**Hand-over after the customer visit: rotating hydraulic clamshell grapple for excavators of 5 to 6.6 t**

Groundwork and demolition contractors want one attachment that digs loose ground and picks up boulders, logs and rubble. They now swap between a bucket and a grab. We expect 150 a year. It is a mid-priced product: buyers compare prices, but they also expect years of rough use.

**What it must do**
- Carry 1,500 kg.
- Open to at least 900 mm between the edges, and shut within 3 s.
- Grip with at least 15 kN at the edges at any opening.
- Turn endlessly both ways, one turn in 10 s or less, with 1,500 kg held 300 mm off centre and the turning axis 15° off upright.
- Keep its grip if a hose bursts.
- Survive prising with shut jaws, in any direction. Operators will do it.

**Limits**
- Height with jaws shut: 1,100 mm.
- It must work in a 750 mm trench.
- Mass: 350 kg.

**The excavator**
- The coupler holds two 40 mm pins at 199 mm centres. It needs 190 mm clear between the plates that carry them, and 45 mm of free radius round each pin.
- There is one double-acting oil circuit: 207 bar, 40 l/min, port reliefs at 250 bar. One hose ends in a flat-face coupler size 10, the other in a JIC 3/4-16 nut.
- There is a fused 12 V joystick button.

**Conditions**
It works outdoors in rain, mud and grit. The operator greases it with a hand gun while it hangs on the machine. Worn edges are changed on site with hand tools.

**Our means**
We are a medium-sized attachment maker with machining, plate work, welding and painting. Foundries, forges, moulders, gear cutters, heat treaters, platers and hydraulics dealers are within reach.

---

## Loads behind the targets

The excavator's reliefs open at 250 bar, so strength is worked at 250 bar and performance at 207.

- **Turning:** 1,500 × 9.81 × 0.3 × sin 15° = 1.14 kNm.
- **Prising:** the excavator can push harder than any jaw this size can bear, so something must give way first.
- **A wide boulder:** the jaws squeeze it while nearly fully open, with the edges only 250 mm below their pivots.

## Choices that fix the layout

| Question | Chosen | Also weighed | Why it loses |
|---|---|---|---|
| Jaw drive | one cylinder outside each jaw | one upright cylinder in the middle, with links | 193 mm lies between swivel and pivots; a 150 mm stroke needs 363. Height grows by 170 to 1,164 mm, or the cylinder hangs in the load |
| Shutting | cylinder pushes | cylinder pulls | rod side has 3,420 of 4,560 mm²: grip falls from 18.7 to 14.0 kN |
| Turning joint | four-point ball ring | shaft in two bearings | 40 mm apart in the same height, each would bear 17 kNm / 0.04 m = 430 kN |
| Motor | on the head, outside the ring | inside the ring | the coupler needs the room between the cheeks |

With the motor on the head, only the two jaw lines cross the turning joint.

## Jaw geometry and cylinder bore

Each jaw pivots 57 mm from the centre, with its teeth 523 mm from the pivot. The cylinder measures 513 mm between pins when shut and 363 when open, which turns the jaw 68.7°. The teeth then stand 2 × (57 + 523 × cos 28.5°) = 1,030 mm apart.

The cylinder's lever is shortest when the jaws are shut: 104 mm. A 76.2 mm bore pushes 4,560 mm² × 20.7 MPa = 94 kN, so the edge gets 94 × 104 / 523 = 18.7 kN, or about 17 after friction. A 63.5 mm bore gives 13 kN, too little.

At 250 bar the push is 114 kN. The 38.1 mm rod would buckle at π²EI/L² = 800 kN, even taken over the full 513 mm. The barrel, 88.9 mm outside, sees 163 MPa at its bore.

## The wide boulder sizes the pivots

At full opening, 114 kN acts on a 118 mm lever, which presses the edge inward with 114 × 118 / 250 = 54 kN. Cylinder and edge forces then nearly line up, so with the boulder in the middle each pivot bush carries (114 + 54) / 2 = 84 kN. On 38.1 mm diameter and 39 mm of bearing length that is 57 MPa; the bronze's limit for slow, greased swing has to be got from its maker. With the boulder on an end tooth, 262 mm off the middle, one bush takes 57 + 54 × (1/2 + 262/381) = 121 kN, or 81 MPa, still to be tested.

The bushes sit in 40 mm yokes, 2.5 mm from the jaw's bosses, so the pin bends over a lever of 22.5 mm from the bush's middle: 121,000 × 22.5 / 5,430 mm³ = 500 MPa at worst, against a yield of about 750 in tempered 42CrMo4; fatigue at the bosses' rims has to be worked out. The pin is locked to the jaw and turns in the bushes. A yoke has 15.5 mm of steel round each seat: 121,000 / (2 × 15.5 × 40) = 98 MPa on average.

A rectangular column, two ear plates and a crossing gusset slot into each other and carry yokes and cylinders up to the disc under the ring.

## Letting a prised jaw give way

A counterbalance valve on each barrel locks the shutting side, so a burst hose doesn't open the jaw. It relieves at 250 bar, when the edge sees 114 × 104 / 523 = 23 kN. Over 758 mm up to the balls this tilts the ring with 17 kNm. Sixteen M12 screws on a 172 mm circle share it: 4 × 17 / (16 × 0.172) = 25 kN at the worst one, against 70 kN proof load in class 10.9. I estimate the ring's own limit at 24 kNm, still to be tested. A jaw pushed inward gives way for only 1.7°, until its piston meets the gland.

## Turning from the same oil circuit

A six-port selector, worked by the 12 V button, sends oil to the jaws at rest and to the motor when energised.

| | Needed | Given |
|---|---|---|
| Torque at the ring | 1.14 kNm plus friction | 250 cm³ at 100 bar, 61:14 teeth, less losses: 1.40 kNm |
| Turn time | 10 s | 8.2 l/min: 8 s |

At the same pressure a 200 cm³ motor gives 1.12 kNm, too little. A 1.5 mm restrictor in each motor port sets the flow.

The tooth force is 1.40 / 0.1525 / cos 20° = 9.8 kN. A needle bearing round the pinion's hub takes it close to the teeth, so the motor shaft only steadies the pinion. Its sleeve, 82.7 mm outside, is wider than the 82 mm pinion, so motor, bearing and pinion come out upward as one.

## Hoses that swing with the cylinders

Two hoses run from the selector to the swivel's spool. Four 3/8 inch hoses leave below it through slots in the column, and loop in fabric sleeves to the barrels. The rod side is fed by a steel pipe under a bent guard. Opened fully, the valve blocks pass 8 mm under the disc.

## Materials and processes at 150 a year

| Pieces | Material | Process and what it asks |
|---|---|---|
| Deck, cheeks, disc, ears, gusset, brackets | S355 | laser-cut and welded; seats faced and holes bored after welding, so stock is left |
| Yokes | S355, 40 mm | flame-cut, bored in line after welding |
| Skirt | S355, 5 mm | strip rolled round the deck |
| Shells | wear steel 450 HB, 12 mm | laser, brake; inner bend radius three times the thickness |
| Side plates, ribs, lugs | wear steel, 15 mm | laser, welded warm |
| Edges | wear steel, 15 mm | laser, bevels milled |
| Bosses, collars, tubes | S355 | turned |
| Pivot pins, rods, cylinder bolts | 42CrMo4 | turned and ground; rods chromed, bolts hardened |
| Pinion | 42CrMo4 | hobbed, hardened, ground |
| Swivel sleeve, glands, pistons | ductile iron | turned |
| Pivot and cylinder-base bushes | phosphor bronze | turned, pressed in |
| Rod-eye bushes | 16MnCr5 | turned, case-hardened, ground |

Slewing ring, motor, valves, needle bearing, seals, hoses and fasteners are bought.

## Assembly and service

1. Weld, machine and paint the weldments; press in the bushes.
2. Screw the swivel with its lower hoses into the frame, then fit ring and head.
3. Fit swivel cover, drive, selector and upper hoses.
4. Bolt on the edges and hang the jaws.
5. Build the cylinders, pin them in, connect, grease and bleed.

Ten nipples serve the ring, its gear, the jaw pivots and the cylinders' pins. The ring's is reached through an arch in the far cheek. Each edge comes off with five nuts.

## Check against the brief

| Target | Verdict |
|---|---|
| Grip 15 kN | met: 17 kN shut, the worst place |
| Opening 900 mm | met: 1,030 |
| Shutting in 3 s | met: 150 mm at 73 mm/s = 2.1 s |
| 1,500 kg | to be proof-lifted with the floors under the load; missed for a smooth block pinched between nearly shut edges: 2 × 0.3 × 17.2 kN holds 1,050 kg. A rough hard facing on the edges' tips, thin enough for the jaws to shut, must bring friction above 1,500 × 9.81 / (2 × 17,200) = 0.43, also on wet stone; facing and margin have to be tested |
| Turning load and time | to be tested: 1.40 kNm leaves 0.26 for the friction of ring and seals; 8 s before leakage in the motor |
| Height 1,100 mm | met: 994 without the cross link that prising asks for |
| 750 mm trench | met: 655 over the pin ends |
| 350 kg | estimated 318, to be weighed; whether the cross link and the other changes that hold up release fit the 32 left has to be worked out |
| Coupler, oil, 12 V | met for pins (40 mm at 199, 46 free over the screw heads), hose ends and 12 V coil; the 190 between the cheeks leaves nothing for weld shrinkage and paint, so cross and hook plates must be longer |
| Grip after a hose burst | to be tested |
| Prising in any direction | missed: nothing gives way along the jaws' width, nor across them once a jaw pushed inward has its piston on the gland. A braked cross link between cheeks and deck must swing away before the edge sees more than 23 kN; whether one fits the 106 mm left and swings clear of the motor and the swivel's hoses has to be worked out. A jaw that does give way is to be tested, as a push higher up the jaw tilts the ring more |
| Greasing, edge change | met: the rod eyes' nipples lie sunk in 20 mm holes, which leave a 15 mm grease coupling 2.5 mm all round; 16 mm would leave 0.5. The edges' 24 mm nuts take a socket inside their 36 mm guards |
| Rain and grit | to be tested |
| Years of rough use | not shown: the frame's welds and the barrels at their ports have to be worked out for fatigue |
| Mid price | not costed; parts and hours have to be priced before release |

I accept these weak spots:

- The jaws aren't linked, so one may lead.
- They can't move while the head turns.

One tooth that takes the whole 54 kN at full opening reaches about 1,200 MPa at its root and more toward its tip, so it bends. That stays open, though the edge is replaceable: shorter, thicker teeth must be worked out.

## What can still drop or swing a load

I don't accept these three:

- Only trapped oil holds the angle, so a burst motor hose lets the grapple swing. A double counterbalance valve on the motor's own ports must lock it; its room has to be found.
- If the button is let go or its current fails while the head turns one way, the oil opens the jaws. A valve must shut the opening line until it gets a signal of its own; whether the excavator can give one is to be asked of the buyer.
- With a boulder at full opening I estimate 960 MPa in the shell at the ribs' toes, still to be tested. No weld bears that for years. Ribs that run on to the edge still leave about 960 × 152 / 279 = 520 MPa, as the lever shrinks from 279 to 152 mm, so the floor must be stiffened too, and the stress at the ribs' new ends be worked out.

None of these changes is in the model that follows, nor are those for teeth, cheeks, pinched blocks and prising. All hold up release.

design.py (build123d, millimetres) builds the pieces and their assembly, and ends with product, the parts list, where each made piece names the folder of its shop programs. Its other words: bodies: what moves as one, the first standing still; joins: how the copies of a body hold; joints: a tree, each at 0 in the pose drawn; stops: copies that meet at the end of a range; loops: pins that close a linkage; couples: gears, screws, belts and cables; cables: drawn only; order: each copy with the way it comes from, and how far; show: about six seconds of the product at work; stands: false if it is held, hung or bolted down; mounted: what a wall, door or bench holds; part_of: the larger machine; digs: goes into the ground; carries: the load of its use; yearly: how many are made in a year; spec: the ratings, loads, sizes and flows of such a product; drives: what moves each axis; tools: tool points with their payload. Part 1 of 3:

FILE: design.py
"""Rotating hydraulic clamshell grapple for excavators of 5 to 6.6 t."""
import math

from build123d import *


# ---- Axes. Points of a jaw are (outward, up) from its pivot.
PIVOT_Y, PIVOT_Z = 57, 545
HEAD_TURN = -8
UPPER_PIN, ROD_PIN = (52, 123), (293, -330)
STROKE, OVERSTROKE = 150, 3
SHUT_LENGTH = math.dist(UPPER_PIN, ROD_PIN)
CYLINDER_LEAN = math.degrees(math.atan2(ROD_PIN[0] - UPPER_PIN[0], UPPER_PIN[1] - ROD_PIN[1]))

# ---- Plate, pins and threads
LIGHT, PLATE, HEAVY, THICK = 10, 12, 15, 20
SLIP = 0.4  # play of a turned piece or tube in a cut hole
PIN_D, PIN_HOLE = 38.1, 38.25
PIN_THREAD, PIN_PITCH, PIN_END, PIN_RELIEF = 27, 2, 34, (24, 3)
SET_SCREW, SET_SCREW_L, PIN_SEAT_D, PIN_SEAT = 10, 16, 12, 2  # the screws' drilled seats in the pivot pins
NUT_AF, NUT_H, NUT_WASHER_T = 41, 27, 4
STOP_L, STOP_PLAY, CENTRE_HOLE = 28, 0.5, (5.2, 4.5)
BUSH_SEAT, BUSH_D, BUSH_BORE, BUSH_L = 45, 45.09, 38.35, 40  # the bore closes by 0.08 when pressed in
EYE_BUSH_D, EYE_BUSH_BORE, GREASE_WAY, GREASE_HOLE = 45.06, 38.3, 4, 3
THRUST_D, THRUST_BORE, THRUST_T, END_PLAY = 58, 38.6, 2, 0.5  # the washers are ground to set the play
PORT, PORT_PITCH, PORT_STUD, PORT_TAP, PORT_DRILL = 16, 1.5, 12, 15, 18  # ISO 9974-1 M16 x 1.5 oil port, sealed on its flat face
PORT_CORE = PORT - PORT_PITCH
NIPPLE, NIPPLE_PITCH = 8, 1  # DIN 71412 grease nipple
DOWEL, DOWEL_L, DOWEL_SEAT = 8, 20, 7.97

# ---- Jaws
JAW_WIDTH = 584
SHELL_WIDTH = JAW_WIDTH - 2 * HEAVY
KNEE = (222, -332)
BACK_LEAN, KNEE_BEND, FLOOR_BEND = 30, 40, 55
BACK_L, KNEE_L, FLOOR_L, SHELL_T, SHELL_R = 323, 58, 272, PLATE, 3 * PLATE
PIVOT_R, RIB_EYE_R, RIB_H = 42, 40, 72
LUG_X, FORK_X = 215, 62  # inner faces of the lugs, and of the ribs and ears
FLANGE_LIP, FLANGE_HUMP, HUMP_X = 10, 26, 176
PIVOT_BOSS_D, PIVOT_SPIGOT, PIVOT_BOSS_L, PIVOT_BOSS_X, SET_SCREW_X = 60, 55, 80, 213, 262
RIB_BOSS_D, RIB_SPIGOT = 70, 54
EDGE_W, EDGE_TEETH, TOOTH_PITCH, TOOTH_H, EDGE_BEVEL, EDGE_LAND = 152, 13, 42, 20, 25, 2
EDGE_L = EDGE_TEETH * TOOTH_PITCH
EDGE_BOLTS = [124 * k for k in range(-2, 3)]
EDGE_BOLT_D, EDGE_BOLT_PITCH, EDGE_BOLT_L, EDGE_BOLT_HEAD, EDGE_BOLT_NECK = 16, 2, 50, (38, 8.5), (16.4, 12)  # DIN 603; head and square neck are (across, long)
EDGE_SQUARE, EDGE_HOLE, EDGE_WASHER_T, EDGE_NUT_H = 17, 17.5, 3, 16
NUT_GUARD_D, NUT_GUARD_WALL, NUT_GUARD_H = 45, 4.5, 25  # inside the shell
SIDE_OUTER = [(-55, -537, 10), (-24, -548, 25), (44, -506, 60), (95, -464, 60), (225, -399, 35), (243, -333, 40)]
FRONT_INNER = [(84, -298, 150), (72, -382, 45), (2, -405, 12), (-15, -458, 30), (-55, -498, 20)]
REAR_INNER = [(104, -305, 150), (70, -390, 80), (-55, -498, 20)]

# ---- Frame
DISC_D, DISC_Z = 324, PIVOT_Z + 208
DRAIN_D, DRAINS = 10, [(side * 80, 0) for side in (-1, 1)]  # water and leaked oil leave the ring's middle through the column
COLUMN_W, COLUMN_D, COLUMN_WALL, COLUMN_R, COLUMN_Z = 200, 150, 10, 20, PIVOT_Z + 40
HOSE_SLOT, HOSE_SLOT_L, HOSE_SLOT_Y, HOSE_SLOT_Z, HOSE_LEVELS = 34, 64, 38, PIVOT_Z + 86, (PIVOT_Z + 80, PIVOT_Z + 64)
EAR_R, EAR_TOP = 40, 126
TUBE_D, TUBE_WALL, TUBE_BEVEL, TUBE_NIPPLE_X = 60.3, 10, 6, 140
YOKE_R, YOKE_T = 38, 40  # one plate joins the ends of both tubes
TUBE_X = PIVOT_BOSS_X - THRUST_T - END_PLAY - YOKE_T
PIVOT_PIN_L = 2 * (PIVOT_BOSS_X + PIVOT_BOSS_L + END_PLAY)
GUSSET_T, GUSSET_REACH, GUSSET_TOP, GUSSET_TOE, GUSSET_LOW = 25, 232, 155, 20, -30
WINDOW_AT, WINDOW_W, WINDOW_H = (141, 48), 33, 75
TIE_LOW, SLOT_R = 105, 3  # gusset and ears cross inside the column, slotted into it and each other
SLOT_L = PIVOT_Z + GUSSET_TOP + SLOT_R - COLUMN_Z

# ---- Slewing ring and drive
MODULE, RING_TEETH, PINION_TEETH, SHIFT, BACKLASH, ROOT_R = 5, 61, 14, 0.2, 0.2, 2.2
GEAR_CENTRES = MODULE * (RING_TEETH + PINION_TEETH) / 2
RING_Z, RING_H, RING_STEP, RING_BORE, RACE_D, RACE_GAP, BALL_D, BALLS = DISC_Z + PLATE, 34, 5, 145, 217, 3, 20, 30
OUTER_PCD, INNER_PCD, RING_TAP = 262, 172, 24
SEAL_H, SEAL_SQUEEZE = 3.5, 0.6
OUTER_ANGLES = [half + side * a for half in (0, 180) for side in (-1, 1) for a in (9, 27, 45, 76)]  # the ears stand at 58
INNER_ANGLES = [22.5 * (k + 0.5) for k in range(16)]
MOTOR_SPIGOT, MOTOR_SPIGOT_L, MOTOR_BOLTS, MOTOR_SIDE, MOTOR_CAP, MOTOR_H = 82.55, 6, 106.4, 84, 88, 143  # SAE A two-bolt flange
MOTOR_SEAT = MOTOR_SPIGOT + 0.05
MOTOR_PORTS, MOTOR_HOSE_LEAN = [(-22, 112), (10, 129)], 60
ORIFICE = 1.5  # one in each motor port: 11 l/min idle, 8 at rated torque
SHAFT_D, SHAFT_NECK, SHAFT_L, KEY_W, KEY_H, KEY_L, KEY_SEAT = 32, 10, 66, 10, 8, 45, 5  # DIN 6885 key
PINION_L, PINION_FACE, PINION_STEP, PINION_RECESS, KEYWAY_TO = 62, 30, (56, 4), (42, 5.5), 19.3
NEEDLE_BORE, NEEDLE_RACE, NEEDLE_D, NEEDLE_W = 50, 58, 72, 22  # NA 4910 bearing: it takes the tooth force off the motor's shaft
PINION_HUB, NEEDLE_SEAT, NEEDLE_LIP, CARTRIDGE_D = NEEDLE_BORE + 0.02, NEEDLE_D + 0.04, 66, MOTOR_SEAT + 0.06  # the seat closes by 0.05 and grips the bearing when the sleeve is pressed in
CIRCLIP_GROOVE, CIRCLIP_BORE, CIRCLIP_T, CIRCLIP_GAP = (75, 2.65), 62.5, 2.5, 12  # DIN 472, for a bore of 72
END_WASHER_D, END_WASHER_T = 40, 4

# ---- Head
RING_SEAT_D, RING_SEAT = 240, 2  # faced into the deck after welding
DECK_Z = RING_Z + RING_H + RING_STEP - RING_SEAT
DECK_TOP = DECK_Z + THICK
DECK_R, NOSE_R, DECK_BORE = 173, 70, 116
SKIRT_T, SKIRT_H, SKIRT_ROUND, SKIRT_GAP, SEAM_ANGLE = 5, DECK_TOP - RING_Z, 3, 1, 38
NOSE_PLATE_T, NOSE_PLATE_PLAY = 3, 3
NOSE_ANGLE = math.degrees(math.asin((DECK_R - NOSE_R) / GEAR_CENTRES))
DECK_NIPPLES = [(0, 100), (-85, -132)]  # raceway, reached through the far cheek's arch, and gear teeth
CHEEK_Y, CHEEK_FOOT, CHEEK_ARCH, CHEEK_EAR, CHEEK_EAR_R = 95, 130, (-56, 88, 52), (106, 85), 62
CARRIER_PINS = [(-98, 58), (98, 94)]  # (x, height over the deck), each with 45 of radius free for the excavator's eye or hook
CHEEK_HUMP_R = 53
CARRIER_D, CARRIER_HOLE, CARRIER_PROUD, COLLAR_D, COLLAR_L = 40, 40.2, 12, 54, 30
CARRIER_L = CARRIER_PROUD + 2 * (CHEEK_Y + THICK) + COLLAR_L
HOOK_TIP, HOOK_W = (-164, 82), 24
LIP_X, LIP_LEAN, LIP_W, LIP_L, CROSS_H = -146, 26, 34, 170, 16
VALVE_SIZE, VALVE_AT = (60, 82, 57), (92, -190.5, 62)
VALVE_FRONT_PORTS, VALVE_HOSE_LEAN, VALVE_JAW_PORTS = [(14, 14), (12, 43)], 48, [(-15, 22), (16, 22)]
VALVE_TOP_PORT, VALVE_LOW_PORT, VALVE_CORE = (-2, -16), (13, -14), (0, 21)
VALVE_SCREWS, RECEPTACLE_AT = [(4, 41), (4, 17)], (52, 29)
COIL_D, COIL_H = 38, 40
ELBOW_H, LONG_LEG, SHORT_LEG, STRAIGHT_L, OIL_BORE = 24, 62, 48, 42, 7
JAW_HOSE, MOTOR_HOSE = 16, 12  # outside diameters of compact hose 3/8 and 1/4, which bend to R65 and R40

# ---- Swivel
SPOOL_D, SLEEVE_BORE, SLEEVE_D, SLEEVE_Z, SLEEVE_L = 56, 56.3, 112, DISC_Z - 15, 79
SLEEVE_FLANGE_D, SLEEVE_FLANGE_T, SLEEVE_FLANGE_Z = 142, 8, RING_Z - SLEEVE_Z
SLEEVE_SCREWS = [(x, y) for x in (-58, 58) for y in (-24, 24)]
SEAL_LEVELS, SEAL_GROOVE = (32, 49.5, 66.5), (SPOOL_D + 7.5, 3.2)  # for rotary seals of PTFE, each pressed on by an O-ring
TAPE_T = 1.5  # of slippers and guide tapes
GUIDE_LEVELS, GUIDE_GROOVE = (24, 73.5), (SPOOL_D + 2 * TAPE_T + 0.06, 5.6)
GALLERIES, GALLERY, GALLERY_EASE = (41, 58), (48, 8), (0.6, 1)
SLEEVE_PORT_R, SLEEVE_PLUG, SLEEVE_PLUG_L, SWIVEL_BORE = 41, 10, 7, 9
SLEEVE_PORTS = [(135, 0), (315, 0), (45, 1), (225, 1)]  # (angle, gallery): 0 shuts the jaws, 1 opens them
SPOOL_COLLAR, SPOOL_HEAD, SPOOL_FLATS, SPOOL_PORT_X, SPOOL_TURN = (70, 4.2), (60, 17.8), 44, 15, 34
SPOOL_L = SLEEVE_L + SPOOL_COLLAR[1] + SPOOL_HEAD[1]
COVER_D, COVER_T, COVER_PCD, COVER_PLAY = 150, 6, 132, 1.5

# ---- Cylinders. Lengths run from the upper pin toward the rod; "out" is across, away from the jaw.
BORE, BARREL_D, ROD_D = 76.2, 88.9, 38.1
CAP_AT, BARREL_AT, CAP_SPIGOT, BARREL_L = 22, 36, 6, 240
WELD_ROOT_D, WELD_BEVEL = BORE + 1.6, 4  # a vee through the whole wall, backed by the cap's spigot
BASE_TUBE_D, BASE_TUBE_L = 60, 2 * (FORK_X - THRUST_T - END_PLAY)
GLAND_THREAD, GLAND_PITCH, GLAND_THREAD_L, GLAND_IN, GLAND_HEAD, NOSE_D = 80, 2, 16, 41, 6, 50
GLAND_AT = BARREL_AT + BARREL_L - GLAND_IN
GLAND_BORE, GLAND_O_RING, ROD_SEAL, WIPER = 38.25, (71.3, 9, 5.6), (ROD_D + 8, 27, 6.5), (ROD_D + 8, 40, 5)  # grooves: diameter, from, width
BACK_UP_W, WIPER_MOUTH = 1.4, ROD_D + 5.5  # the wiper's groove is open to the air, as in ISO 6195 A
PISTON_D, PISTON_L, PISTON_NOSE, PISTON_SEAL, PISTON_GUIDE = 75.9, 40, 19, (66.2, 25, 4.5), (BORE - 2 * TAPE_T, 31.5, 6.3)
ROD_THREAD, ROD_PITCH, ROD_END, ROD_RELIEF, ROD_TAP, ROD_DRILL = 24, 2, 27, (21, 3), 30, 34
LOCKING_D, LOCKING_L, PISTON_LOCK_AT, EYE_LOCK_AT = 6, 8, PISTON_GUIDE[1] + PISTON_GUIDE[2] / 2, 7  # set screws on the rod's threads
SPANNER_HOLE, SPANNER_DEPTH, SPANNER_PCD = 6, 5, 60
EYE_R, EYE_W, EYE_NECK, EYE_NECK_W, EYE_LUG, EYE_NIPPLE_X = 43, 36, 78, 42, 48, -16
EYE_COLLAR_D, EYE_COLLAR_L = 40, 12
EYE_NIPPLE = (20, 8), (NIPPLE, 15), (NIPPLE - NIPPLE_PITCH, 18), (GREASE_WAY, 36)
ROD_AT = GLAND_AT - OVERSTROKE
ROD_L = SHUT_LENGTH - EYE_NECK - ROD_AT
RIB_BOSS_X = EYE_W / 2 + THRUST_T + END_PLAY
BOLT_GRIP, BOLT_AF, BOLT_HEAD = 2 * (FORK_X + HEAVY), 50, 12
BLOCK_AT, BLOCK_L, BLOCK_W, BLOCK_LOW, BLOCK_TOP, BLOCK_R, OIL_OUT = 43, 75, 80, 22, 72, 3, 58
LOCK_THREAD, LOCK_PITCH, LOCK_TAP, LOCK_BORE = 19.05, 25.4 / 16, 12.5, 6  # size 08 three-way cartridge cavity, 3/4-16 UNF
CAVITY_FACE, CAVITY_MOUTH, CAVITY_STEPS, CAVITY_CONE = (24, 1), (20.6, 2.5), [(17.5, 18.2), (15.88, 32.4), (14.29, 43.3)], 30  # (diameter, depth)
LOCK_WINDOWS, LOCK_SEALS = (15, 29), (22.8, 37.8)  # depths of cylinder port and inlet, and of the seal beyond each
LOCK_AT = BLOCK_AT + CAVITY_FACE[1]
CAP_PORT, ROD_PORT, BLOCK_PORTS = LOCK_AT + LOCK_WINDOWS[0], 237, (LOCK_AT + LOCK_WINDOWS[1], 102)
CAP_WINDOW = 15  # its rim is welded to the block from inside, so that no oil gets under the saddle
PIPE_D, PIPE_WALL, PIPE_IN, PIPE_OUT, PORT_BOSS_D, PORT_BOSS_SEAT, PORT_BOSS_TOP = 10, 2, 6, 55, 16, 43, 62.5
PIPE_AT, PIPE_END = BLOCK_AT + BLOCK_L - PIPE_IN, ROD_PORT - 4
GUARD_T, GUARD_R, GUARD_OUT, GUARD_L, GUARD_LEG = 4, 8, 62, 130, 55
GUARD_ANGLE = math.degrees(math.asin((BARREL_D / 2 - GUARD_R) / GUARD_OUT))

UP = (0, 0, 1)
BOTTOM = (Align.CENTER, Align.CENTER, Align.MIN)


# ---- Sketch helpers
def polar(r, angle, about=(0, 0)):
    return about[0] + r * math.cos(math.radians(angle)), about[1] + r * math.sin(math.radians(angle))


def bearing(a, b):
    return math.degrees(math.atan2(b[1] - a[1], b[0] - a[0]))


def outline(*corners):
    """A plate's outline through corners (x, y), rounded where a radius follows."""
    turns = []
    for before, here, after in zip(corners[-1:] + corners, corners, corners[1:] + corners[:1]):
        r, way = here[2] if len(here) > 2 else 0, bearing(before, here)
        turn = (bearing(here, after) - way + 180) % 360 - 180
        run = r * math.tan(math.radians(abs(turn) / 2))
        turns.append((polar(-run, way, here), polar(run, way + turn, here), math.copysign(r, -turn)))
    with BuildSketch() as sketch:
        with BuildLine():
            for (start, end, r), (following, _, _) in zip(turns, turns[1:] + turns[:1]):
                if r:
                    RadiusArc(start, end, r)
                if math.dist(end, following) > 1e-6:
                    Line(end, following)
        make_face()
    return sketch.sketch


def lobe(before, centre, r, after):
    """Corners that take an outline anticlockwise round a circle."""
    start = bearing(centre, before) + math.degrees(math.acos(r / math.dist(centre, before[:2])))
    span = (bearing(centre, after) - math.degrees(math.acos(r / math.dist(centre, after[:2]))) - start) % 360
    return [(*polar(r / math.cos(math.radians(span / 4)), start + span * k / 4, centre), r) for k in (1, 3)]


def section(outside, inside=()):
    """Half section of a turned piece about Z, from points (diameter, z) in rising z."""
    inside = inside or [(0, outside[0][1]), (0, outside[-1][1])]
    return Plane.XZ * outline(*[(d / 2, z) for d, z in (*outside, *inside[::-1])])


def barrel(d, start, end, c=1):
    """An outside diameter with a chamfer at each end."""
    return [(d - 2 * c, start), (d, start + c), (d, end - c), (d - 2 * c, end)]


def bore(d, start, end, c=0.5):
    """A bore with a lead-in at each end."""
    return [(d + 2 * c, start), (d, start + c), (d, end - c), (d + 2 * c, end)]


def groove(d, floor, start, width):
    return [(d, start), (floor, start), (floor, start + width), (d, start + width)]


def recess(floor, start, width, mouth):
    """The section of a turned groove."""
    return outline(*[(d / 2, z) for d, z in groove(mouth, floor, start, width)]).moved(Location(Plane.XZ))


def spigoted(d, spigot, length, spigot_l):
    """A boss whose shoulder stops it in the plate that it is welded to."""
    return [*barrel(d, 0, length)[:2], (d, length - spigot_l), (spigot, length - spigot_l), *barrel(spigot, 0, length, 0.5)[2:]]


def stud(shoulder, way, d, pitch, length, relief):
    """A threaded end with its relief, from the shoulder outward."""
    points = [(relief[0], 0), (relief[0], relief[1]), (d, relief[1]), (d, length - 0.75 * pitch), (d - 1.5 * pitch, length)]
    return [(dia, shoulder + way * z) for dia, z in points][::way]


def drilling(*steps):
    """Half section of a stepped hole that runs from z = 0 toward -Z; steps are (diameter, depth)."""
    tops = [0, *(depth for _, depth in steps)]
    return section([p for (d, depth), top in zip(steps, tops) for p in ((d, -top), (d, -depth))][::-1])


def drill_point(d):
    return d / 2 / math.tan(math.radians(59))


def face_at(origin, normal, x_dir=None):
    return Location(Plane(origin, x_dir=x_dir, z_dir=normal))


def hexagon(across_flats):
    return outline(*[polar(across_flats / math.sqrt(3), 60 * k) for k in range(6)])


def gear(teeth, shift, first=0):
    """Involute spur teeth, 20 degrees."""
    pitch, angle = MODULE * teeth / 2, math.radians(20)
    base, tip, root = pitch * math.cos(angle), pitch + MODULE * (1 + shift), pitch - MODULE * (1.25 - shift)
    half = (MODULE * (math.pi / 2 + 2 * shift * math.tan(angle)) - BACKLASH) / (2 * pitch) + math.tan(angle) - angle
    low = max(base, root)
    radii = [low + (tip - low) * (k / 6) ** 1.5 for k in range(7)]
    flank = [(r, math.degrees(half - math.tan(a := math.acos(base / r)) + a)) for r in radii]
    step, foot, crest = 360 / teeth, flank[0][1], flank[-1][1]
    toe = foot + math.degrees(ROOT_R / root) * (low > root)
    with BuildLine() as tooth:
        for side in (-1, 1):
            Spline(*[polar(r, side * a) for r, a in flank])
            if low > root:
                Line(polar(root + ROOT_R, side * foot), polar(low, side * foot))
                TangentArc(polar(root + ROOT_R, side * foot), polar(root, side * toe), tangent=polar(-1, side * foot))
        RadiusArc(polar(tip, -crest), polar(tip, crest), -tip)
        RadiusArc(polar(root, toe), polar(root, step - toe), -root)
    return Face(Wire([edge.rotate(Axis.Z, first + step * k) for k in range(teeth) for edge in tooth.edges()]))


def oil_port(*deeper):
    return drilling((PORT, PORT_TAP), (PORT_CORE, PORT_DRILL), *deeper)


# ---- Head
def nose_outline(grow=0):
    """The deck's nose, from its tip to where it meets the round."""
    shoulder, nose = polar(DECK_R + grow, -NOSE_ANGLE), polar(NOSE_R + grow, -NOSE_ANGLE, (0, -GEAR_CENTRES))
    with BuildSketch() as sketch:
        with Locations((0, -GEAR_CENTRES)):
            Circle(NOSE_R + grow)
        Polygon(nose, shoulder, (-shoulder[0], shoulder[1]), (-nose[0], nose[1]), align=None)
    return sketch.sketch


def deck_outline(grow=0):
    with BuildSketch() as sketch:
        Circle(DECK_R + grow)
        add(nose_outline(grow))
    return sketch.sketch


def make_deck():
    with BuildPart() as deck:
        extrude(deck_outline(), THICK, UP)
        Hole(DECK_BORE / 2)
        Cylinder(RING_SEAT_D / 2, RING_SEAT, align=BOTTOM, mode=Mode.SUBTRACT)
        with Locations((0, -GEAR_CENTRES)):
            Hole(MOTOR_SEAT / 2)
            with GridLocations(MOTOR_BOLTS, 0, 2, 1):
                Hole(13.5 / 2)
        with Locations(*[polar(INNER_PCD / 2, a) for a in INNER_ANGLES]):
            Hole(13.5 / 2)
        with GridLocations(0, INNER_PCD, 1, 2):
            Hole(DOWEL_SEAT / 2)
        with PolarLocations(COVER_PCD / 2, 4):
            Hole(6 / 2)
        with Locations(*DECK_NIPPLES):
            Hole(NIPPLE / 2)
    return deck.part


def make_skirt():
    with BuildPart() as skirt:
        extrude(deck_outline(SKIRT_T), SKIRT_H, UP)
        fillet(skirt.faces().sort_by(Axis.Z)[-1].edges(), SKIRT_ROUND)
        extrude(deck_outline(), SKIRT_H, UP, mode=Mode.SUBTRACT)
        with Locations(Pos(polar(NOSE_R, SEAM_ANGLE - 90, (0, -GEAR_CENTRES))) * Rot(0, 0, SEAM_ANGLE)):  # the welded seam
            Box(SKIRT_GAP, 4 * SKIRT_T, SKIRT_H, align=BOTTOM, mode=Mode.SUBTRACT)
    return skirt.part


def make_nose_plate():  # shuts the pinion in from below
    with BuildPart() as plate:
        with BuildSketch():
            add(nose_outline())
            Circle(DISC_D / 2 + NOSE_PLATE_PLAY, mode=Mode.SUBTRACT)
            with Locations((0, -GEAR_CENTRES)):  # drain, and room for the pinion's bolt
                Circle(12, mode=Mode.SUBTRACT)
        extrude(amount=NOSE_PLATE_T)
    return plate.part


def make_cheek():
    left, right, high = CHEEK_ARCH
    heel, saddle = (CHEEK_FOOT + 2, 14, 12), (0, 86, 80)
    with BuildPart() as cheek:
        extrude(outline((-CHEEK_FOOT, 0), (left, 0), (left, high, 38), (right, high, 20), (right, 0), (CHEEK_FOOT + 2, 0), heel,
                        *lobe(heel, CHEEK_EAR, CHEEK_EAR_R, saddle), saddle, *lobe(saddle, CARRIER_PINS[0], CHEEK_HUMP_R, HOOK_TIP), (*HOOK_TIP, 3), (-134, 32, 30)), THICK, UP)
        with Locations(*CARRIER_PINS):
            Hole(CARRIER_HOLE / 2)
    return cheek.part


def strip(width, length, thickness=LIGHT):
    with BuildPart() as plate:
        Box(width, length, thickness, align=(Align.MIN, Align.CENTER, Align.MIN))
    return plate.part


def make_hook_plate():
    return strip(HOOK_W, 2 * CHEEK_Y)


def make_lip_plate():
    return strip(LIP_W, LIP_L)


def make_cross_plate():
    return strip(CROSS_H, 2 * CHEEK_Y)


def motor_flange(grow):
    tip = MOTOR_BOLTS / 2 + 12 + grow
    quarter = [(tip, 13 + grow, 10), (26, 47 + grow, 30)]
    half = quarter + [(-x, y, r) for x, y, r in quarter[::-1]]
    return outline(*half, *[(-x, -y, r) for x, y, r in half])


def make_motor_pad():
    with BuildPart() as pad:
        extrude(motor_flange(4), THICK, UP)
        revolve(section([(MOTOR_SEAT, 0), *bore(MOTOR_SEAT, 0, THICK)[2:]]), Axis.Z, mode=Mode.SUBTRACT)
        with GridLocations(MOTOR_BOLTS, 0, 2, 1):
            Hole(12 / 2)
    return pad.part


def make_valve_bracket():
    root, tip, top = -VALVE_AT[1] - CHEEK_Y - THICK, -10, VALVE_SIZE[2]
    with BuildPart() as bracket:
        extrude(outline((tip, 4, 10), (28, 4, 40), (root, -14), (root, top), (tip, top - 2, 10)), LIGHT, UP)
        with Locations(*VALVE_SCREWS):
            Hole(9 / 2)
        with Locations(RECEPTACLE_AT):
            Hole(6 / 2)
    return bracket.part


COLLAR = barrel(COLLAR_D, 0, COLLAR_L), bore(CARRIER_HOLE, 0, COLLAR_L)
CARRIER_PIN = barrel(CARRIER_D, 0, CARRIER_L, 2)


def make_pin_collar():
    with BuildPart() as collar:
        revolve(section(*COLLAR), Axis.Z)
        with Locations(face_at((0, 0, COLLAR_L / 2), (1, 0, 0))):
            Hole(10.5 / 2)
    return collar.part


def make_carrier_pin():
    with BuildPart() as pin:
        revolve(section(CARRIER_PIN), Axis.Z)
        with Locations(face_at((0, 0, CARRIER_L - COLLAR_L / 2), (1, 0, 0))):
            Hole(10.5 / 2)
    return pin.part


# ---- Rotation drive
PINION_TIP = MODULE * (PINION_TEETH + 2 + 2 * SHIFT)
NEEDLE_AT = PINION_FACE + PINION_STEP[1]
PINION_HUB_PROFILE = [(PINION_STEP[0], PINION_FACE), (PINION_STEP[0], NEEDLE_AT), (PINION_HUB, NEEDLE_AT), (PINION_HUB, PINION_L - 1), (PINION_HUB - 2, PINION_L)]
CARTRIDGE_L, CARTRIDGE_LIP = 2 * THICK - MOTOR_SPIGOT_L, 2 * THICK - SHAFT_NECK - PINION_L + NEEDLE_AT
CARTRIDGE = barrel(CARTRIDGE_D, 0, CARTRIDGE_L), [(NEEDLE_LIP, 0), (NEEDLE_LIP, CARTRIDGE_LIP), (NEEDLE_SEAT, CARTRIDGE_LIP), *bore(NEEDLE_SEAT, 0, CARTRIDGE_L)[2:]]
CIRCLIP_SEAT = CIRCLIP_GROOVE[0], CARTRIDGE_LIP + NEEDLE_W, CIRCLIP_GROOVE[1]
PINION_INSIDE = [(PINION_RECESS[0], 0), PINION_RECESS, (SHAFT_D, PINION_RECESS[1]), (SHAFT_D, PINION_L - 0.5), (SHAFT_D + 1, PINION_L)]
END_WASHER = barrel(END_WASHER_D, 0, END_WASHER_T, 0.5), [(9, 0), (9, END_WASHER_T)]


def make_pinion():
    with BuildPart() as pinion:
        extrude(gear(PINION_TEETH, SHIFT), PINION_FACE, UP)
        revolve(section(PINION_HUB_PROFILE), Axis.Z)
        revolve(section(PINION_INSIDE), Axis.Z, mode=Mode.SUBTRACT)
        Box(KEYWAY_TO, KEY_W, PINION_L, align=(Align.MIN, Align.CENTER, Align.MIN), mode=Mode.SUBTRACT)
    return pinion.part


def make_bearing_sleeve():
    """It is wider than the pinion, so that motor, bearing and pinion go in and out as one."""
    with BuildPart() as sleeve:
        revolve(section(*CARTRIDGE), Axis.Z)
        revolve(recess(*CIRCLIP_SEAT, NEEDLE_LIP), Axis.Z, mode=Mode.SUBTRACT)
    return sleeve.part


def make_end_washer():
    with BuildPart() as washer:
        revolve(section(*END_WASHER), Axis.Z)
    return washer.part


def raceway():
    with BuildSketch(Plane.XZ) as sketch:
        with Locations((RACE_D / 2, (RING_H + RING_STEP) / 2)):
            Circle(BALL_D / 2 + 0.03)
    return sketch.sketch


def make_outer_ring():
    with BuildPart() as ring:
        extrude(gear(RING_TEETH, -SHIFT, 180 / RING_TEETH - 90), RING_H, UP)
        Hole((RACE_D + RACE_GAP) / 2)
        revolve(raceway(), Axis.Z, mode=Mode.SUBTRACT)
        with Locations(*[polar(OUTER_PCD / 2, a) for a in OUTER_ANGLES]):
            Cylinder(12 / 2, RING_TAP, align=BOTTOM, mode=Mode.SUBTRACT)
        with GridLocations(0, OUTER_PCD, 1, 2):
            Cylinder(DOWEL / 2 + 0.02, 12, align=BOTTOM, mode=Mode.SUBTRACT)
    return ring.part


def make_inner_ring():
    top = RING_H + RING_STEP
    with BuildPart() as ring:
        revolve(section(barrel(RACE_D - RACE_GAP, RING_STEP, top, 0.5), bore(RING_BORE, RING_STEP, top)), Axis.Z)
        revolve(raceway(), Axis.Z, mode=Mode.SUBTRACT)
        with Locations(*[(*polar(INNER_PCD / 2, a), top) for a in INNER_ANGLES]):
            Hole(12 / 2, RING_TAP)
        with Locations((0, 0, top)), GridLocations(0, INNER_PCD, 1, 2):
            Hole(DOWEL / 2 + 0.02, 12)
        with Locations((*DECK_NIPPLES[0], top)):
            Hole(4 / 2, top / 2)
    return ring.part


def make_ring_balls():
    with BuildPart() as balls:
        Torus(RACE_D / 2, 2)
        with PolarLocations(RACE_D / 2, BALLS):
            Sphere(BALL_D / 2)
    return balls.part


def ring_of(outside, inside, height):
    with BuildPart() as ring:
        Cylinder(outside / 2, height, align=BOTTOM)
        Hole(inside / 2)
    return ring.part


def make_upper_ring_seal():
    return ring_of(RACE_D + 13, RACE_D - RACE_GAP - 2 * SEAL_SQUEEZE, SEAL_H)


def make_lower_ring_seal():
    return ring_of(RACE_D + RACE_GAP + 2 * SEAL_SQUEEZE, RACE_D - 13, SEAL_H)


def make_motor():
    cap = MOTOR_H - 44
    with BuildPart() as motor:
        revolve(section(barrel(MOTOR_SPIGOT - 0.03, -MOTOR_SPIGOT_L, 1)), Axis.Z)
        extrude(motor_flange(0), HEAVY, UP)
        for low, high in ((HEAVY, 40), (40, 76), (76, cap), (cap, MOTOR_H)):  # bearing housing, valve housing, gear set, end cover
            with BuildSketch(Plane.XY.offset(low)):
                RectangleRounded(*[MOTOR_CAP if low == cap else MOTOR_SIDE] * 2, 11)
            extrude(amount=high - low)
            chamfer(motor.faces().sort_by(Axis.Z)[-1].outer_wire().edges(), 3 if low == cap else 1)
        with Locations((0, 18, MOTOR_H)), GridLocations(40, 0, 2, 1):  # cross-port relief cartridges
            add(extrude(hexagon(22), 9, UP, mode=Mode.PRIVATE))
        with Locations((0, 0, MOTOR_H)), GridLocations(62, 62, 2, 2):  # tie bolts
            Cylinder(6, 4, align=BOTTOM)
        with GridLocations(MOTOR_BOLTS, 0, 2, 1):
            Hole(13.5 / 2)
        Cylinder(35.1 / 2, 2 * 38, mode=Mode.SUBTRACT)
        for x, z in MOTOR_PORTS:
            place = face_at((x, -MOTOR_CAP / 2, z), (0, -1, 0))
            revolve(place * oil_port(), Axis(place), mode=Mode.SUBTRACT)
    return motor.part


def make_motor_shaft():
    with BuildPart() as shaft:
        revolve(section([(SHAFT_D - 2, -SHAFT_L), (SHAFT_D - 0.02, 1 - SHAFT_L), (SHAFT_D - 0.02, -SHAFT_NECK), (35, -SHAFT_NECK), (35, 38)]), Axis.Z)
        with BuildSketch(Plane.YZ.offset(SHAFT_D / 2 - KEY_SEAT)):
            with Locations((0, -(SHAFT_L + SHAFT_NECK) / 2)):
                SlotOverall(KEY_L, KEY_W, rotation=90)
        extrude(amount=KEY_H, mode=Mode.SUBTRACT)
        with Locations((0, 0, -SHAFT_L)):
            Cylinder(8 / 2, 20, align=BOTTOM, mode=Mode.SUBTRACT)
    return shaft.part


def make_key():
    with BuildPart() as key:
        with BuildSketch(Plane.YZ):
            SlotOverall(KEY_L - 0.02, KEY_W - 0.02, rotation=90)
        extrude(amount=KEY_H)
    return key.part


# ---- Swivel
SLEEVE_OUTSIDE = [*barrel(SLEEVE_D, 0, SLEEVE_L)[:2], *groove(SLEEVE_D, SLEEVE_FLANGE_D, SLEEVE_FLANGE_Z, SLEEVE_FLANGE_T), *barrel(SLEEVE_D, 0, SLEEVE_L)[2:]]
SLEEVE_INSIDE = bore(SLEEVE_BORE, 0, SLEEVE_L, 1)
SLEEVE_GROOVES = [(floor, z - width / 2, width) for (floor, width), levels in ((SEAL_GROOVE, SEAL_LEVELS), (GUIDE_GROOVE, GUIDE_LEVELS)) for z in levels]
SPOOL_OUTSIDE = [(SPOOL_D - 3, 0), (SPOOL_D, 4), (SPOOL_D, SLEEVE_L), (SPOOL_COLLAR[0], SLEEVE_L), (SPOOL_COLLAR[0], SLEEVE_L + SPOOL_COLLAR[1]),
                 (SPOOL_HEAD[0], SLEEVE_L + SPOOL_COLLAR[1]), (SPOOL_HEAD[0], SPOOL_L - 1), (SPOOL_HEAD[0] - 2, SPOOL_L)]
SPOOL_GROOVES = [(GALLERY[0], z - GALLERY[1] / 2, GALLERY[1]) for z in GALLERIES]


def eased(floor, start, width):
    """A gallery whose lips are eased, so that the seals slide over them."""
    deep, long = GALLERY_EASE
    return [(SPOOL_D, start - long), *groove(SPOOL_D - 2 * deep, floor, start, width), (SPOOL_D, start + width + long)]


def make_swivel_sleeve():
    with BuildPart() as sleeve:
        revolve(section(SLEEVE_OUTSIDE, SLEEVE_INSIDE), Axis.Z)
        for seat in SLEEVE_GROOVES:
            revolve(recess(*seat, SLEEVE_BORE - 1), Axis.Z, mode=Mode.SUBTRACT)
        with Locations(*[(*at, SLEEVE_FLANGE_Z + SLEEVE_FLANGE_T) for at in SLEEVE_SCREWS]):
            Hole(6.6 / 2, SLEEVE_FLANGE_T)
        for angle, gallery in SLEEVE_PORTS:
            place = face_at((*polar(SLEEVE_PORT_R, angle), 0), (0, 0, -1))
            revolve(place * oil_port((SWIVEL_BORE, GALLERIES[gallery])), Axis(place), mode=Mode.SUBTRACT)
            place = face_at((*polar(SLEEVE_D / 2, angle), GALLERIES[gallery]), (*polar(1, angle), 0))
            revolve(place * drilling((SLEEVE_PLUG, SLEEVE_PLUG_L + 2), (SWIVEL_BORE, SLEEVE_D / 2 - SLEEVE_PORT_R), (OIL_BORE, SLEEVE_D / 2)), Axis(place), mode=Mode.SUBTRACT)
    return sleeve.part


def make_swivel_spool():
    with BuildPart() as spool:
        revolve(section(SPOOL_OUTSIDE), Axis.Z)
        for gallery in SPOOL_GROOVES:
            revolve(section([(SPOOL_D + 1, gallery[1] - GALLERY_EASE[1]), (SPOOL_D + 1, sum(gallery[1:]) + GALLERY_EASE[1])], eased(*gallery)), Axis.Z, mode=Mode.SUBTRACT)
        with Locations((0, 0, SPOOL_L - SPOOL_HEAD[1])), GridLocations(0, SPOOL_FLATS + 20, 1, 2):
            Box(SPOOL_HEAD[0], 20, SPOOL_HEAD[1], align=BOTTOM, mode=Mode.SUBTRACT)
        for side, z in zip((-1, 1), GALLERIES):
            place = Pos(side * SPOOL_PORT_X, 0, SPOOL_L)
            revolve(place * oil_port((SWIVEL_BORE, SPOOL_L - z + 4)), Axis(place), mode=Mode.SUBTRACT)
            with Locations(face_at((side * SPOOL_D / 2, 0, z), (side, 0, 0))):
                Hole(OIL_BORE / 2, SPOOL_D / 2 - SPOOL_PORT_X)
    return spool.part


def make_swivel_cover():
    """It keeps the spool down, and from turning, with play."""
    with BuildPart() as cover:
        Cylinder(COVER_D / 2, COVER_T, align=BOTTOM)
        with BuildSketch():
            Circle((SPOOL_HEAD[0] + COVER_PLAY) / 2)
            Rectangle(COVER_D, SPOOL_FLATS + COVER_PLAY, rotation=SPOOL_TURN, mode=Mode.INTERSECT)
        extrude(amount=COVER_T, mode=Mode.SUBTRACT)
        with PolarLocations(COVER_PCD / 2, 4):
            Hole(6.6 / 2)
    return cover.part


# ---- Frame
def make_top_disc():
    with BuildPart() as disc:
        Cylinder(DISC_D / 2, PLATE, align=BOTTOM)
        Hole((SLEEVE_D + SLIP) / 2)
        with Locations(*[polar(OUTER_PCD / 2, a) for a in OUTER_ANGLES]):
            Hole(13.5 / 2)
        with GridLocations(0, OUTER_PCD, 1, 2):
            Hole(DOWEL_SEAT / 2)
        with Locations(*SLEEVE_SCREWS):
            Hole(6 / 2)
        with Locations(*DRAINS):
            Hole(DRAIN_D / 2)
    return disc.part


def hose_slots(level):
    with BuildSketch() as slots:
        with Locations((0, level)), GridLocations(2 * HOSE_SLOT_Y, 0, 2, 1):
            SlotOverall(HOSE_SLOT_L, HOSE_SLOT, rotation=90)
    return slots.sketch


def make_column():
    """Open below, so that a crowfoot spanner reaches the hose ends under the swivel."""
    with BuildPart() as column:
        with BuildSketch():
            RectangleRounded(COLUMN_W, COLUMN_D, COLUMN_R)
            RectangleRounded(COLUMN_W - 2 * COLUMN_WALL, COLUMN_D - 2 * COLUMN_WALL, COLUMN_R - COLUMN_WALL, mode=Mode.SUBTRACT)
        extrude(amount=DISC_Z - COLUMN_Z)
        with BuildSketch(Plane.YZ):
            add(hose_slots(HOSE_SLOT_Z - COLUMN_Z))
        extrude(amount=-COLUMN_W, mode=Mode.SUBTRACT)
        with BuildSketch(Plane.YZ):
            RectangleRounded(GUSSET_T + SLIP, 2 * SLOT_L, SLOT_R)
        extrude(amount=COLUMN_W, both=True, mode=Mode.SUBTRACT)
        with BuildSketch(Plane.XZ):
            with GridLocations(2 * FORK_X + HEAVY, 0, 2, 1):
                RectangleRounded(HEAVY + SLIP, 2 * SLOT_L, SLOT_R)
        extrude(amount=COLUMN_D, both=True, mode=Mode.SUBTRACT)
    return column.part


def make_ear_plate():
    pin, top, wall, slot = (PIVOT_Y + UPPER_PIN[0], UPPER_PIN[1]), DISC_Z - PIVOT_Z, (COLUMN_D + SLIP) / 2, (GUSSET_T + SLIP) / 2
    waist, neck = (PIVOT_Y + PIVOT_R, 46, 20), (EAR_TOP, 166, 10)
    half = [(waist[0], -PIVOT_R, PIVOT_R), waist, *lobe(waist, pin, EAR_R, neck), neck, (EAR_TOP, top), (wall, top), (wall, GUSSET_TOP), (slot, GUSSET_TOP), (slot, TIE_LOW)]
    with BuildPart() as ear:
        extrude(outline(*half, *[(-c[0], *c[1:]) for c in half[::-1]]), HEAVY, UP)
        extrude(hose_slots(HOSE_SLOT_Z - PIVOT_Z), HEAVY, UP, mode=Mode.SUBTRACT)
        with GridLocations(2 * PIVOT_Y, 0, 2, 1):
            Hole((TUBE_D + SLIP) / 2)
        with Locations((0, pin[1])), GridLocations(2 * pin[0], 0, 2, 1):
            Hole(PIN_HOLE / 2)
    return ear.part


def make_gusset():
    """One arch through the column: it straddles both yokes, and its middle ties them together."""
    root, inner, outer = FORK_X + HEAVY + SLIP / 2, TUBE_X - SLIP / 2, TUBE_X + YOKE_T + SLIP / 2
    half = [(root, TIE_LOW), (root, GUSSET_LOW), (inner, GUSSET_LOW), (inner, YOKE_R), (outer, YOKE_R), (outer, GUSSET_TOE), (GUSSET_REACH, GUSSET_TOE, 5),
            (GUSSET_REACH, 100, 110), (COLUMN_W / 2, GUSSET_TOP)]
    with BuildPart() as gusset:
        extrude(outline(*half, *[(-c[0], *c[1:]) for c in half[::-1]]), GUSSET_T, UP)
        with BuildSketch():
            with Locations((0, WINDOW_AT[1])), GridLocations(2 * WINDOW_AT[0], 0, 2, 1):
                SlotOverall(WINDOW_H, WINDOW_W, rotation=90)
        extrude(amount=GUSSET_T, mode=Mode.SUBTRACT)
    return gusset.part


def make_yoke():
    with BuildPart() as yoke:
        with BuildSketch():
            SlotCenterToCenter(2 * PIVOT_Y, 2 * YOKE_R)
        extrude(amount=YOKE_T)
        with Locations((0, 0, YOKE_T)), GridLocations(2 * PIVOT_Y, 0, 2, 1):
            CounterSinkHole(BUSH_SEAT / 2, BUSH_SEAT / 2 + 0.5, counter_sink_angle=90)
    return yoke.part


TUBE_BORE = TUBE_D - 2 * TUBE_WALL
PIVOT_TUBE = barrel(TUBE_D, -TUBE_X, TUBE_X, TUBE_BEVEL), [(TUBE_BORE, -TUBE_X), (TUBE_BORE, TUBE_X)]
TUBE_NIPPLES = [face_at((TUBE_D / 2, 0, side * TUBE_NIPPLE_X), (1, 0, 0)) for side in (-1, 1)]
PIN_SEATS = [PIVOT_PIN_L / 2 + side * SET_SCREW_X for side in (-1, 1)]
PIN_STUD = PIN_THREAD, PIN_PITCH, PIN_END, PIN_RELIEF
PIVOT_PIN = [*stud(0, -1, *PIN_STUD), *barrel(PIN_D, 0, PIVOT_PIN_L), *stud(PIVOT_PIN_L, 1, *PIN_STUD)]


def make_pivot_tube():
    """Bevelled for a weld through its wall. Grease fills it round the pin, and leaves through the bushes."""
    with BuildPart() as tube:
        revolve(section(*PIVOT_TUBE), Axis.Z)
        with Locations(*TUBE_NIPPLES):
            Hole(NIPPLE / 2, TUBE_D / 2)
    return tube.part


def make_pivot_pin():
    """It turns with the jaw. The seats for the set screws lie near its ends, where it hardly bends."""
    with BuildPart() as pin:
        revolve(section(PIVOT_PIN), Axis.Z)
        for z in PIN_SEATS:
            place = face_at((PIN_D / 2, 0, z), (1, 0, 0))
            revolve(place * section([(0, -PIN_SEAT - drill_point(PIN_SEAT_D)), (PIN_SEAT_D, -PIN_SEAT), (PIN_SEAT_D, 0)], [(0, 0)]), Axis(place), mode=Mode.SUBTRACT)
    return pin.part


def make_bolt_stop():  # it lies beside a flat of a cylinder bolt's head
    return strip(LIGHT, STOP_L)


# ---- Jaws
BACK_WAY = BACK_LEAN - 90
KNEE_WAY = BACK_WAY - KNEE_BEND
FLOOR_WAY = KNEE_WAY - FLOOR_BEND
SHELL_TOP, SHIN = polar(-BACK_L, BACK_WAY, KNEE), polar(KNEE_L, KNEE_WAY, KNEE)
# The teeth of the two edges mesh and meet before the pistons reach their glands, so that the jaws grip down to nothing.
EDGE_TIP = (SHIN[0] + PIVOT_Y) / -math.cos(math.radians(FLOOR_WAY)) + TOOTH_H / 2 - 0.02
EDGE_MIDDLE = EDGE_TIP - EDGE_W / 2


def on_back(along, out):
    """A point by its distance down the shell's back, and out from it."""
    return polar(out, BACK_WAY + 90, polar(along, BACK_WAY, SHELL_TOP))


def on_floor(along, out):
    return polar(out, FLOOR_WAY + 90, polar(along, FLOOR_WAY, SHIN))


def make_shell():
    mitre = [SHELL_T * math.tan(math.radians(bend / 2)) for bend in (KNEE_BEND, FLOOR_BEND)]
    with BuildPart() as shell:
        extrude(outline(SHELL_TOP, on_back(0, -SHELL_T), (*on_back(BACK_L - mitre[0], -SHELL_T), SHELL_R), (*on_floor(mitre[1], -SHELL_T), SHELL_R), on_floor(FLOOR_L, -SHELL_T),
                        on_floor(FLOOR_L, 0), (*SHIN, SHELL_R + SHELL_T), (*KNEE, SHELL_R + SHELL_T)), SHELL_WIDTH / 2, UP, both=True)
        with Locations(*[face_at((*on_floor(EDGE_MIDDLE, 0), z), (*polar(1, FLOOR_WAY + 90), 0)) for z in EDGE_BOLTS]):
            Hole(EDGE_HOLE / 2, SHELL_T + 1)
    return shell.part


def side_plate(inner):
    with BuildPart() as plate:
        extrude(outline(*SIDE_OUTER, *lobe(SIDE_OUTER[-1], (0, 0), PIVOT_R, inner[0]), *inner), HEAVY, UP)
        Hole((PIVOT_SPIGOT + SLIP) / 2)
    return plate.part


def make_front_side_plate():
    return side_plate(FRONT_INNER)


def make_rear_side_plate():
    return side_plate(REAR_INNER)


def make_lug():
    toe, heel = on_back(-LIGHT, 16), (*on_back(90, -SHELL_T - 12), 8)
    with BuildPart() as lug:
        extrude(outline(toe, *lobe(toe, (0, 0), PIVOT_R, heel), heel, on_back(90, -SHELL_T), on_back(-LIGHT, -SHELL_T)), HEAVY, UP)
        Hole((PIVOT_BOSS_D + SLIP) / 2)
    return lug.part


def make_rib():
    toe, waist = (*on_floor(2, 20), 10), (*on_back(250, RIB_H), 200)
    with BuildPart() as rib:
        extrude(outline(on_back(3, 0), (*KNEE, SHELL_R + SHELL_T), (*SHIN, SHELL_R + SHELL_T), on_floor(28, 0), toe, *lobe(toe, ROD_PIN, RIB_EYE_R, waist), waist,
                        (*on_back(3, RIB_H), RIB_H - 2)), HEAVY, UP)
        with Locations(ROD_PIN):
            Hole((RIB_SPIGOT + SLIP) / 2)
    return rib.part


def make_top_flange():
    end = SHELL_WIDTH / 2
    half = [(end, -SHELL_T), (end, FLANGE_HUMP, 14), (HUMP_X + 14, FLANGE_HUMP, 25), (HUMP_X, FLANGE_LIP, 10)]
    with BuildPart() as flange:
        extrude(outline(*half, *[(-c[0], *c[1:]) for c in half[::-1]]), LIGHT, UP)
    return flange.part


def make_edge():
    """Reversible: teeth on one side, plain on the other. The teeth lie a quarter pitch off centre, so that two edges mesh."""
    tip, run = EDGE_W / 2, (HEAVY - EDGE_LAND) / math.tan(math.radians(EDGE_BEVEL))
    teeth = [(EDGE_L / 2 - TOOTH_PITCH * (0.25 + k / 2), tip - TOOTH_H * (k % 2)) for k in range(2 * EDGE_TEETH)]
    with BuildPart() as edge:
        extrude(outline((-EDGE_L / 2, -tip), (EDGE_L / 2, -tip), (EDGE_L / 2, tip - TOOTH_H / 2), *teeth, (-EDGE_L / 2, tip - TOOTH_H / 2)), HEAVY, UP)
        for side in (-1, 1):
            extrude(Plane.YZ * outline((side * tip, EDGE_LAND), (side * tip, HEAVY), (side * (tip - run), HEAVY)), EDGE_L, both=True, mode=Mode.SUBTRACT)
        with Locations(*[(x, 0) for x in EDGE_BOLTS]):
            Box(EDGE_SQUARE, EDGE_SQUARE, HEAVY, align=BOTTOM, mode=Mode.SUBTRACT)
    return edge.part


PIVOT_BOSS = spigoted(PIVOT_BOSS_D, PIVOT_SPIGOT, PIVOT_BOSS_L, PIVOT_BOSS_X + PIVOT_BOSS_L - SHELL_WIDTH / 2), bore(PIN_HOLE, 0, PIVOT_BOSS_L)
SET_SCREW_AT, SET_SCREW_TIP = SET_SCREW_X - PIVOT_BOSS_X, PIN_D / 2 - PIN_SEAT - drill_point(PIN_SEAT_D - SET_SCREW + 1.2)
RIB_BOSS_L = FORK_X + HEAVY - RIB_BOSS_X
RIB_BOSS = spigoted(RIB_BOSS_D, RIB_SPIGOT, RIB_BOSS_L, HEAVY), bore(PIN_HOLE, 0, RIB_BOSS_L)
BUSH = barrel(BUSH_D, 0, BUSH_L, 0.7), bore(BUSH_BORE, 0, BUSH_L)
EYE_BUSH = barrel(EYE_BUSH_D, 0, EYE_W, 0.7), bore(EYE_BUSH_BORE, 0, EYE_W)
GREASE_GROOVES = [(floor, (EYE_W - GREASE_WAY) / 2, GREASE_WAY) for floor in (EYE_BUSH_D - 1, EYE_BUSH_BORE + 1)]
BOLT_SHANK = BOLT_GRIP - 0.4  # the nut draws the fork up to this shoulder, and no further
CYLINDER_BOLT = [(PIN_D, 0), *barrel(PIN_D, 0, BOLT_SHANK)[2:], *stud(BOLT_SHANK, 1, *PIN_STUD)]
BOLT_CROWN = [(BOLT_AF - 2, -BOLT_HEAD), (BOLT_AF + 10, 3.5 - BOLT_HEAD), (BOLT_AF + 10, 0)]


def turned(profile):
    with BuildPart() as piece:
        revolve(section(*profile), Axis.Z)
    return piece.part


def tapped(profile, thread_d, at):
    """A boss with a tapped hole through its wall."""
    d = profile[0][1][0]
    with BuildPart() as boss:
        revolve(section(*profile), Axis.Z)
        with Locations(face_at((d / 2, 0, at), (1, 0, 0))):
            Hole(thread_d / 2, d / 2)
    return boss.part


def make_pivot_boss():
    return tapped(PIVOT_BOSS, SET_SCREW, SET_SCREW_AT)


def make_nut_guard():
    return ring_of(NUT_GUARD_D, NUT_GUARD_D - 2 * NUT_GUARD_WALL, NUT_GUARD_H)


def make_rib_boss():
    return turned(RIB_BOSS)


def make_bush():
    return turned(BUSH)


def make_eye_bush():
    """Hardened steel on a hardened bolt, as the narrow eye bears 95 MPa. Grease goes round its outside, through the holes and round its bore."""
    with BuildPart() as bush:
        revolve(section(*EYE_BUSH), Axis.Z)
        for seat, mouth in zip(GREASE_GROOVES, (BUSH_SEAT + 1, PIN_D - 1)):
            revolve(recess(*seat, mouth), Axis.Z, mode=Mode.SUBTRACT)
        with Locations(face_at((0, 0, EYE_W / 2), (0, 1, 0))):
            Hole(GREASE_HOLE / 2)
    return bush.part


def make_thrust_washer():
    return ring_of(THRUST_D, THRUST_BORE, THRUST_T)


def make_cylinder_bolt():
    with BuildPart() as bolt:
        extrude(hexagon(BOLT_AF), BOLT_HEAD, (0, 0, -1))
        revolve(section(BOLT_CROWN), Axis.Z, mode=Mode.INTERSECT)
        revolve(section(CYLINDER_BOLT, [(0, 0), (0, BOLT_SHANK + PIN_END - CENTRE_HOLE[1]), (CENTRE_HOLE[0], BOLT_SHANK + PIN_END)]), Axis.Z)
    return bolt.part


# ---- Cylinders
THREAD_AT = BARREL_L - GLAND_THREAD_L
BARREL_OUTSIDE = [(WELD_ROOT_D, 0), (BARREL_D, WELD_BEVEL), (BARREL_D, BARREL_L - 0.5), (BARREL_D - 1, BARREL_L)]

BARREL_RELIEF = (GLAND_THREAD + 0.4, THREAD_AT - 4, 4)
BARREL_INSIDE = [(BORE, 0), (BORE, THREAD_AT - 6), (BORE + 1.4, THREAD_AT - 4), *groove(GLAND_THREAD, *BARREL_RELIEF)[1:], (GLAND_THREAD, BARREL_L)]
CAP_L = BARREL_AT - CAP_AT
BASE_CAP = [*barrel(BARREL_D, 0, CAP_L, 2.5)[:2], (BARREL_D, CAP_L - WELD_BEVEL), (WELD_ROOT_D, CAP_L), (BORE - 0.2, CAP_L), *barrel(BORE - 0.2, 0, CAP_L + CAP_SPIGOT)[2:]]
BASE_TUBE = barrel(BASE_TUBE_D, 0, BASE_TUBE_L, 0.5), bore(BUSH_SEAT, 0, BASE_TUBE_L)
GLAND_L, GLAND_BODY = GLAND_IN + GLAND_HEAD, BORE - 0.1
GLAND_OUTSIDE = [(NOSE_D - 2, 0), (NOSE_D, 1), (NOSE_D, 6), (GLAND_BODY - 2, 6), (GLAND_BODY, 7), (GLAND_BODY, GLAND_IN - GLAND_THREAD_L), (GLAND_THREAD - 3, GLAND_IN - GLAND_THREAD_L),
                 (GLAND_THREAD, GLAND_IN - GLAND_THREAD_L + 1.5), (GLAND_THREAD, GLAND_IN), (BARREL_D, GLAND_IN), (BARREL_D, GLAND_L - 1.5), (BARREL_D - 3, GLAND_L)]
GLAND_INSIDE = [*bore(GLAND_BORE, 0, GLAND_L)[:2], (GLAND_BORE, WIPER[1] + 1), (WIPER_MOUTH, WIPER[1] + 1), (WIPER_MOUTH, GLAND_L)]
GLAND_RELIEF = GLAND_THREAD - 3, GLAND_IN - 4, 4
PISTON_OUTSIDE = [(NOSE_D - 2, 0), (NOSE_D, 1), (NOSE_D, PISTON_NOSE), *barrel(PISTON_D, PISTON_NOSE, PISTON_L, 0.5)]
ROD_STUD = ROD_THREAD, ROD_PITCH, ROD_END, ROD_RELIEF  # piston and eye are tightened against each other before the rod goes in, then locked
ROD = [*stud(0, -1, *ROD_STUD), *barrel(ROD_D, 0, ROD_L), *stud(ROD_L, 1, *ROD_STUD)]
ROD_SOCKET = (ROD_THREAD, ROD_TAP), (ROD_THREAD - ROD_PITCH, ROD_DRILL)
PORT_BOSS_L = PORT_BOSS_TOP - PORT_BOSS_SEAT
PORT_BOSS = barrel(PORT_BOSS_D, 0, PORT_BOSS_L, 0.5)


def make_barrel():
    with BuildPart() as tube:
        revolve(section(BARREL_OUTSIDE, BARREL_INSIDE), Axis.Z)
        with Locations(face_at((0, BARREL_D / 2, CAP_PORT - BARREL_AT), (0, 1, 0))):
            Hole(CAP_WINDOW / 2, 10)
        with Locations(face_at((0, BARREL_D / 2, ROD_PORT - BARREL_AT), (0, 1, 0))):
            Hole(OIL_BORE / 2, 10)
            Hole((PORT_BOSS_D + 0.2) / 2, BARREL_D / 2 - PORT_BOSS_SEAT)
    return tube.part


def make_base_cap():
    with BuildPart() as cap:
        revolve(section(BASE_CAP), Axis.Z)
        with Locations(face_at((0, 0, -CAP_AT), (1, 0, 0))):  # saddle for the base tube
            Hole(BASE_TUBE_D / 2)
    return cap.part


def make_base_tube():
    return tapped(BASE_TUBE, NIPPLE, BASE_TUBE_L / 2)


def cavity():
    """The cartridge's cavity from its spot face; a cone leads each seal into its bore."""
    points = [(CAVITY_FACE[0], -CAVITY_FACE[1]), (CAVITY_FACE[0], 0), (CAVITY_MOUTH[0], 0), CAVITY_MOUTH, (LOCK_THREAD, CAVITY_MOUTH[1]), (LOCK_THREAD, LOCK_TAP), (CAVITY_STEPS[0][0], LOCK_TAP)]
    for (wide, depth), (narrow, _) in zip(CAVITY_STEPS, CAVITY_STEPS[1:]):
        points += [(wide, depth), (narrow, depth + (wide - narrow) / 2 / math.tan(math.radians(CAVITY_CONE)))]
    return section([*points, CAVITY_STEPS[-1]])


def make_valve_block():
    """Oil for shutting passes the cartridge; oil for opening works its pilot and goes on down the pipe. The inlets run through, to suit either hand.
    The block is welded along its sides and round its port; the saddle's ends stay open."""
    with BuildPart() as block:
        with BuildSketch():
            with Locations((0, (BLOCK_LOW + BLOCK_TOP) / 2)):
                RectangleRounded(BLOCK_W, BLOCK_TOP - BLOCK_LOW, BLOCK_R)
        extrude(amount=BLOCK_L)
        Hole(BARREL_D / 2)
        place = Pos(0, OIL_OUT, CAVITY_FACE[1])
        revolve(place * cavity(), Axis(place), mode=Mode.SUBTRACT)
        place = Pos(0, PIPE_OUT, BLOCK_L)
        revolve(place * drilling((PIPE_D + 0.1, PIPE_IN), (OIL_BORE, BLOCK_L - CAVITY_STEPS[-1][1])), Axis(place), mode=Mode.SUBTRACT)
        for side in (-1, 1):
            for at in BLOCK_PORTS:
                place = face_at((side * BLOCK_W / 2, OIL_OUT, at - BLOCK_AT), (side, 0, 0))
                revolve(place * oil_port((LOCK_BORE, BLOCK_W / 2)), Axis(place), mode=Mode.SUBTRACT)
        with Locations(face_at((0, 0, CAP_PORT - BLOCK_AT), (0, 1, 0))):
            Cylinder(LOCK_BORE / 2, OIL_OUT, align=BOTTOM, mode=Mode.SUBTRACT)
    return block.part


def make_feed_pipe():
    return ring_of(PIPE_D, PIPE_D - 2 * PIPE_WALL, PIPE_END - PIPE_AT)


def make_port_boss():
    level = PIPE_OUT - PORT_BOSS_SEAT
    with BuildPart() as boss:
        revolve(section(PORT_BOSS), Axis.Z)
        Cylinder(OIL_BORE / 2, level + 3, align=BOTTOM, mode=Mode.SUBTRACT)
        place = face_at((0, PORT_BOSS_D / 2, level), (0, 1, 0))
        revolve(place * drilling((PIPE_D + 0.1, PORT_BOSS_D / 2 - ROD_PORT + PIPE_END), (PIPE_D - 2 * PIPE_WALL, PORT_BOSS_D / 2)), Axis(place), mode=Mode.SUBTRACT)
    return boss.part


def make_guard():
    def vee(r):
        x, y = polar(GUARD_LEG, GUARD_ANGLE - 90, polar(r, GUARD_ANGLE, (0, GUARD_OUT)))
        return [(x, y), (0, GUARD_OUT + r / math.sin(math.radians(GUARD_ANGLE)), r), (-x, y)]

    with BuildPart() as guard:
        extrude(outline(*vee(GUARD_R + GUARD_T), *vee(GUARD_R)[::-1]), GUARD_L, UP)
    return guard.part


def make_gland():
    with BuildPart() as gland:
        revolve(section(GLAND_OUTSIDE, GLAND_INSIDE), Axis.Z)
        for seat in (GLAND_O_RING, GLAND_RELIEF):
            revolve(recess(*seat, BARREL_D), Axis.Z, mode=Mode.SUBTRACT)
        for seat in (ROD_SEAL, WIPER):
            revolve(recess(*seat, ROD_D), Axis.Z, mode=Mode.SUBTRACT)
        with Locations((0, 0, GLAND_L)), GridLocations(SPANNER_PCD, 0, 2, 1):
            Hole(SPANNER_HOLE / 2, SPANNER_DEPTH)
    return gland.part
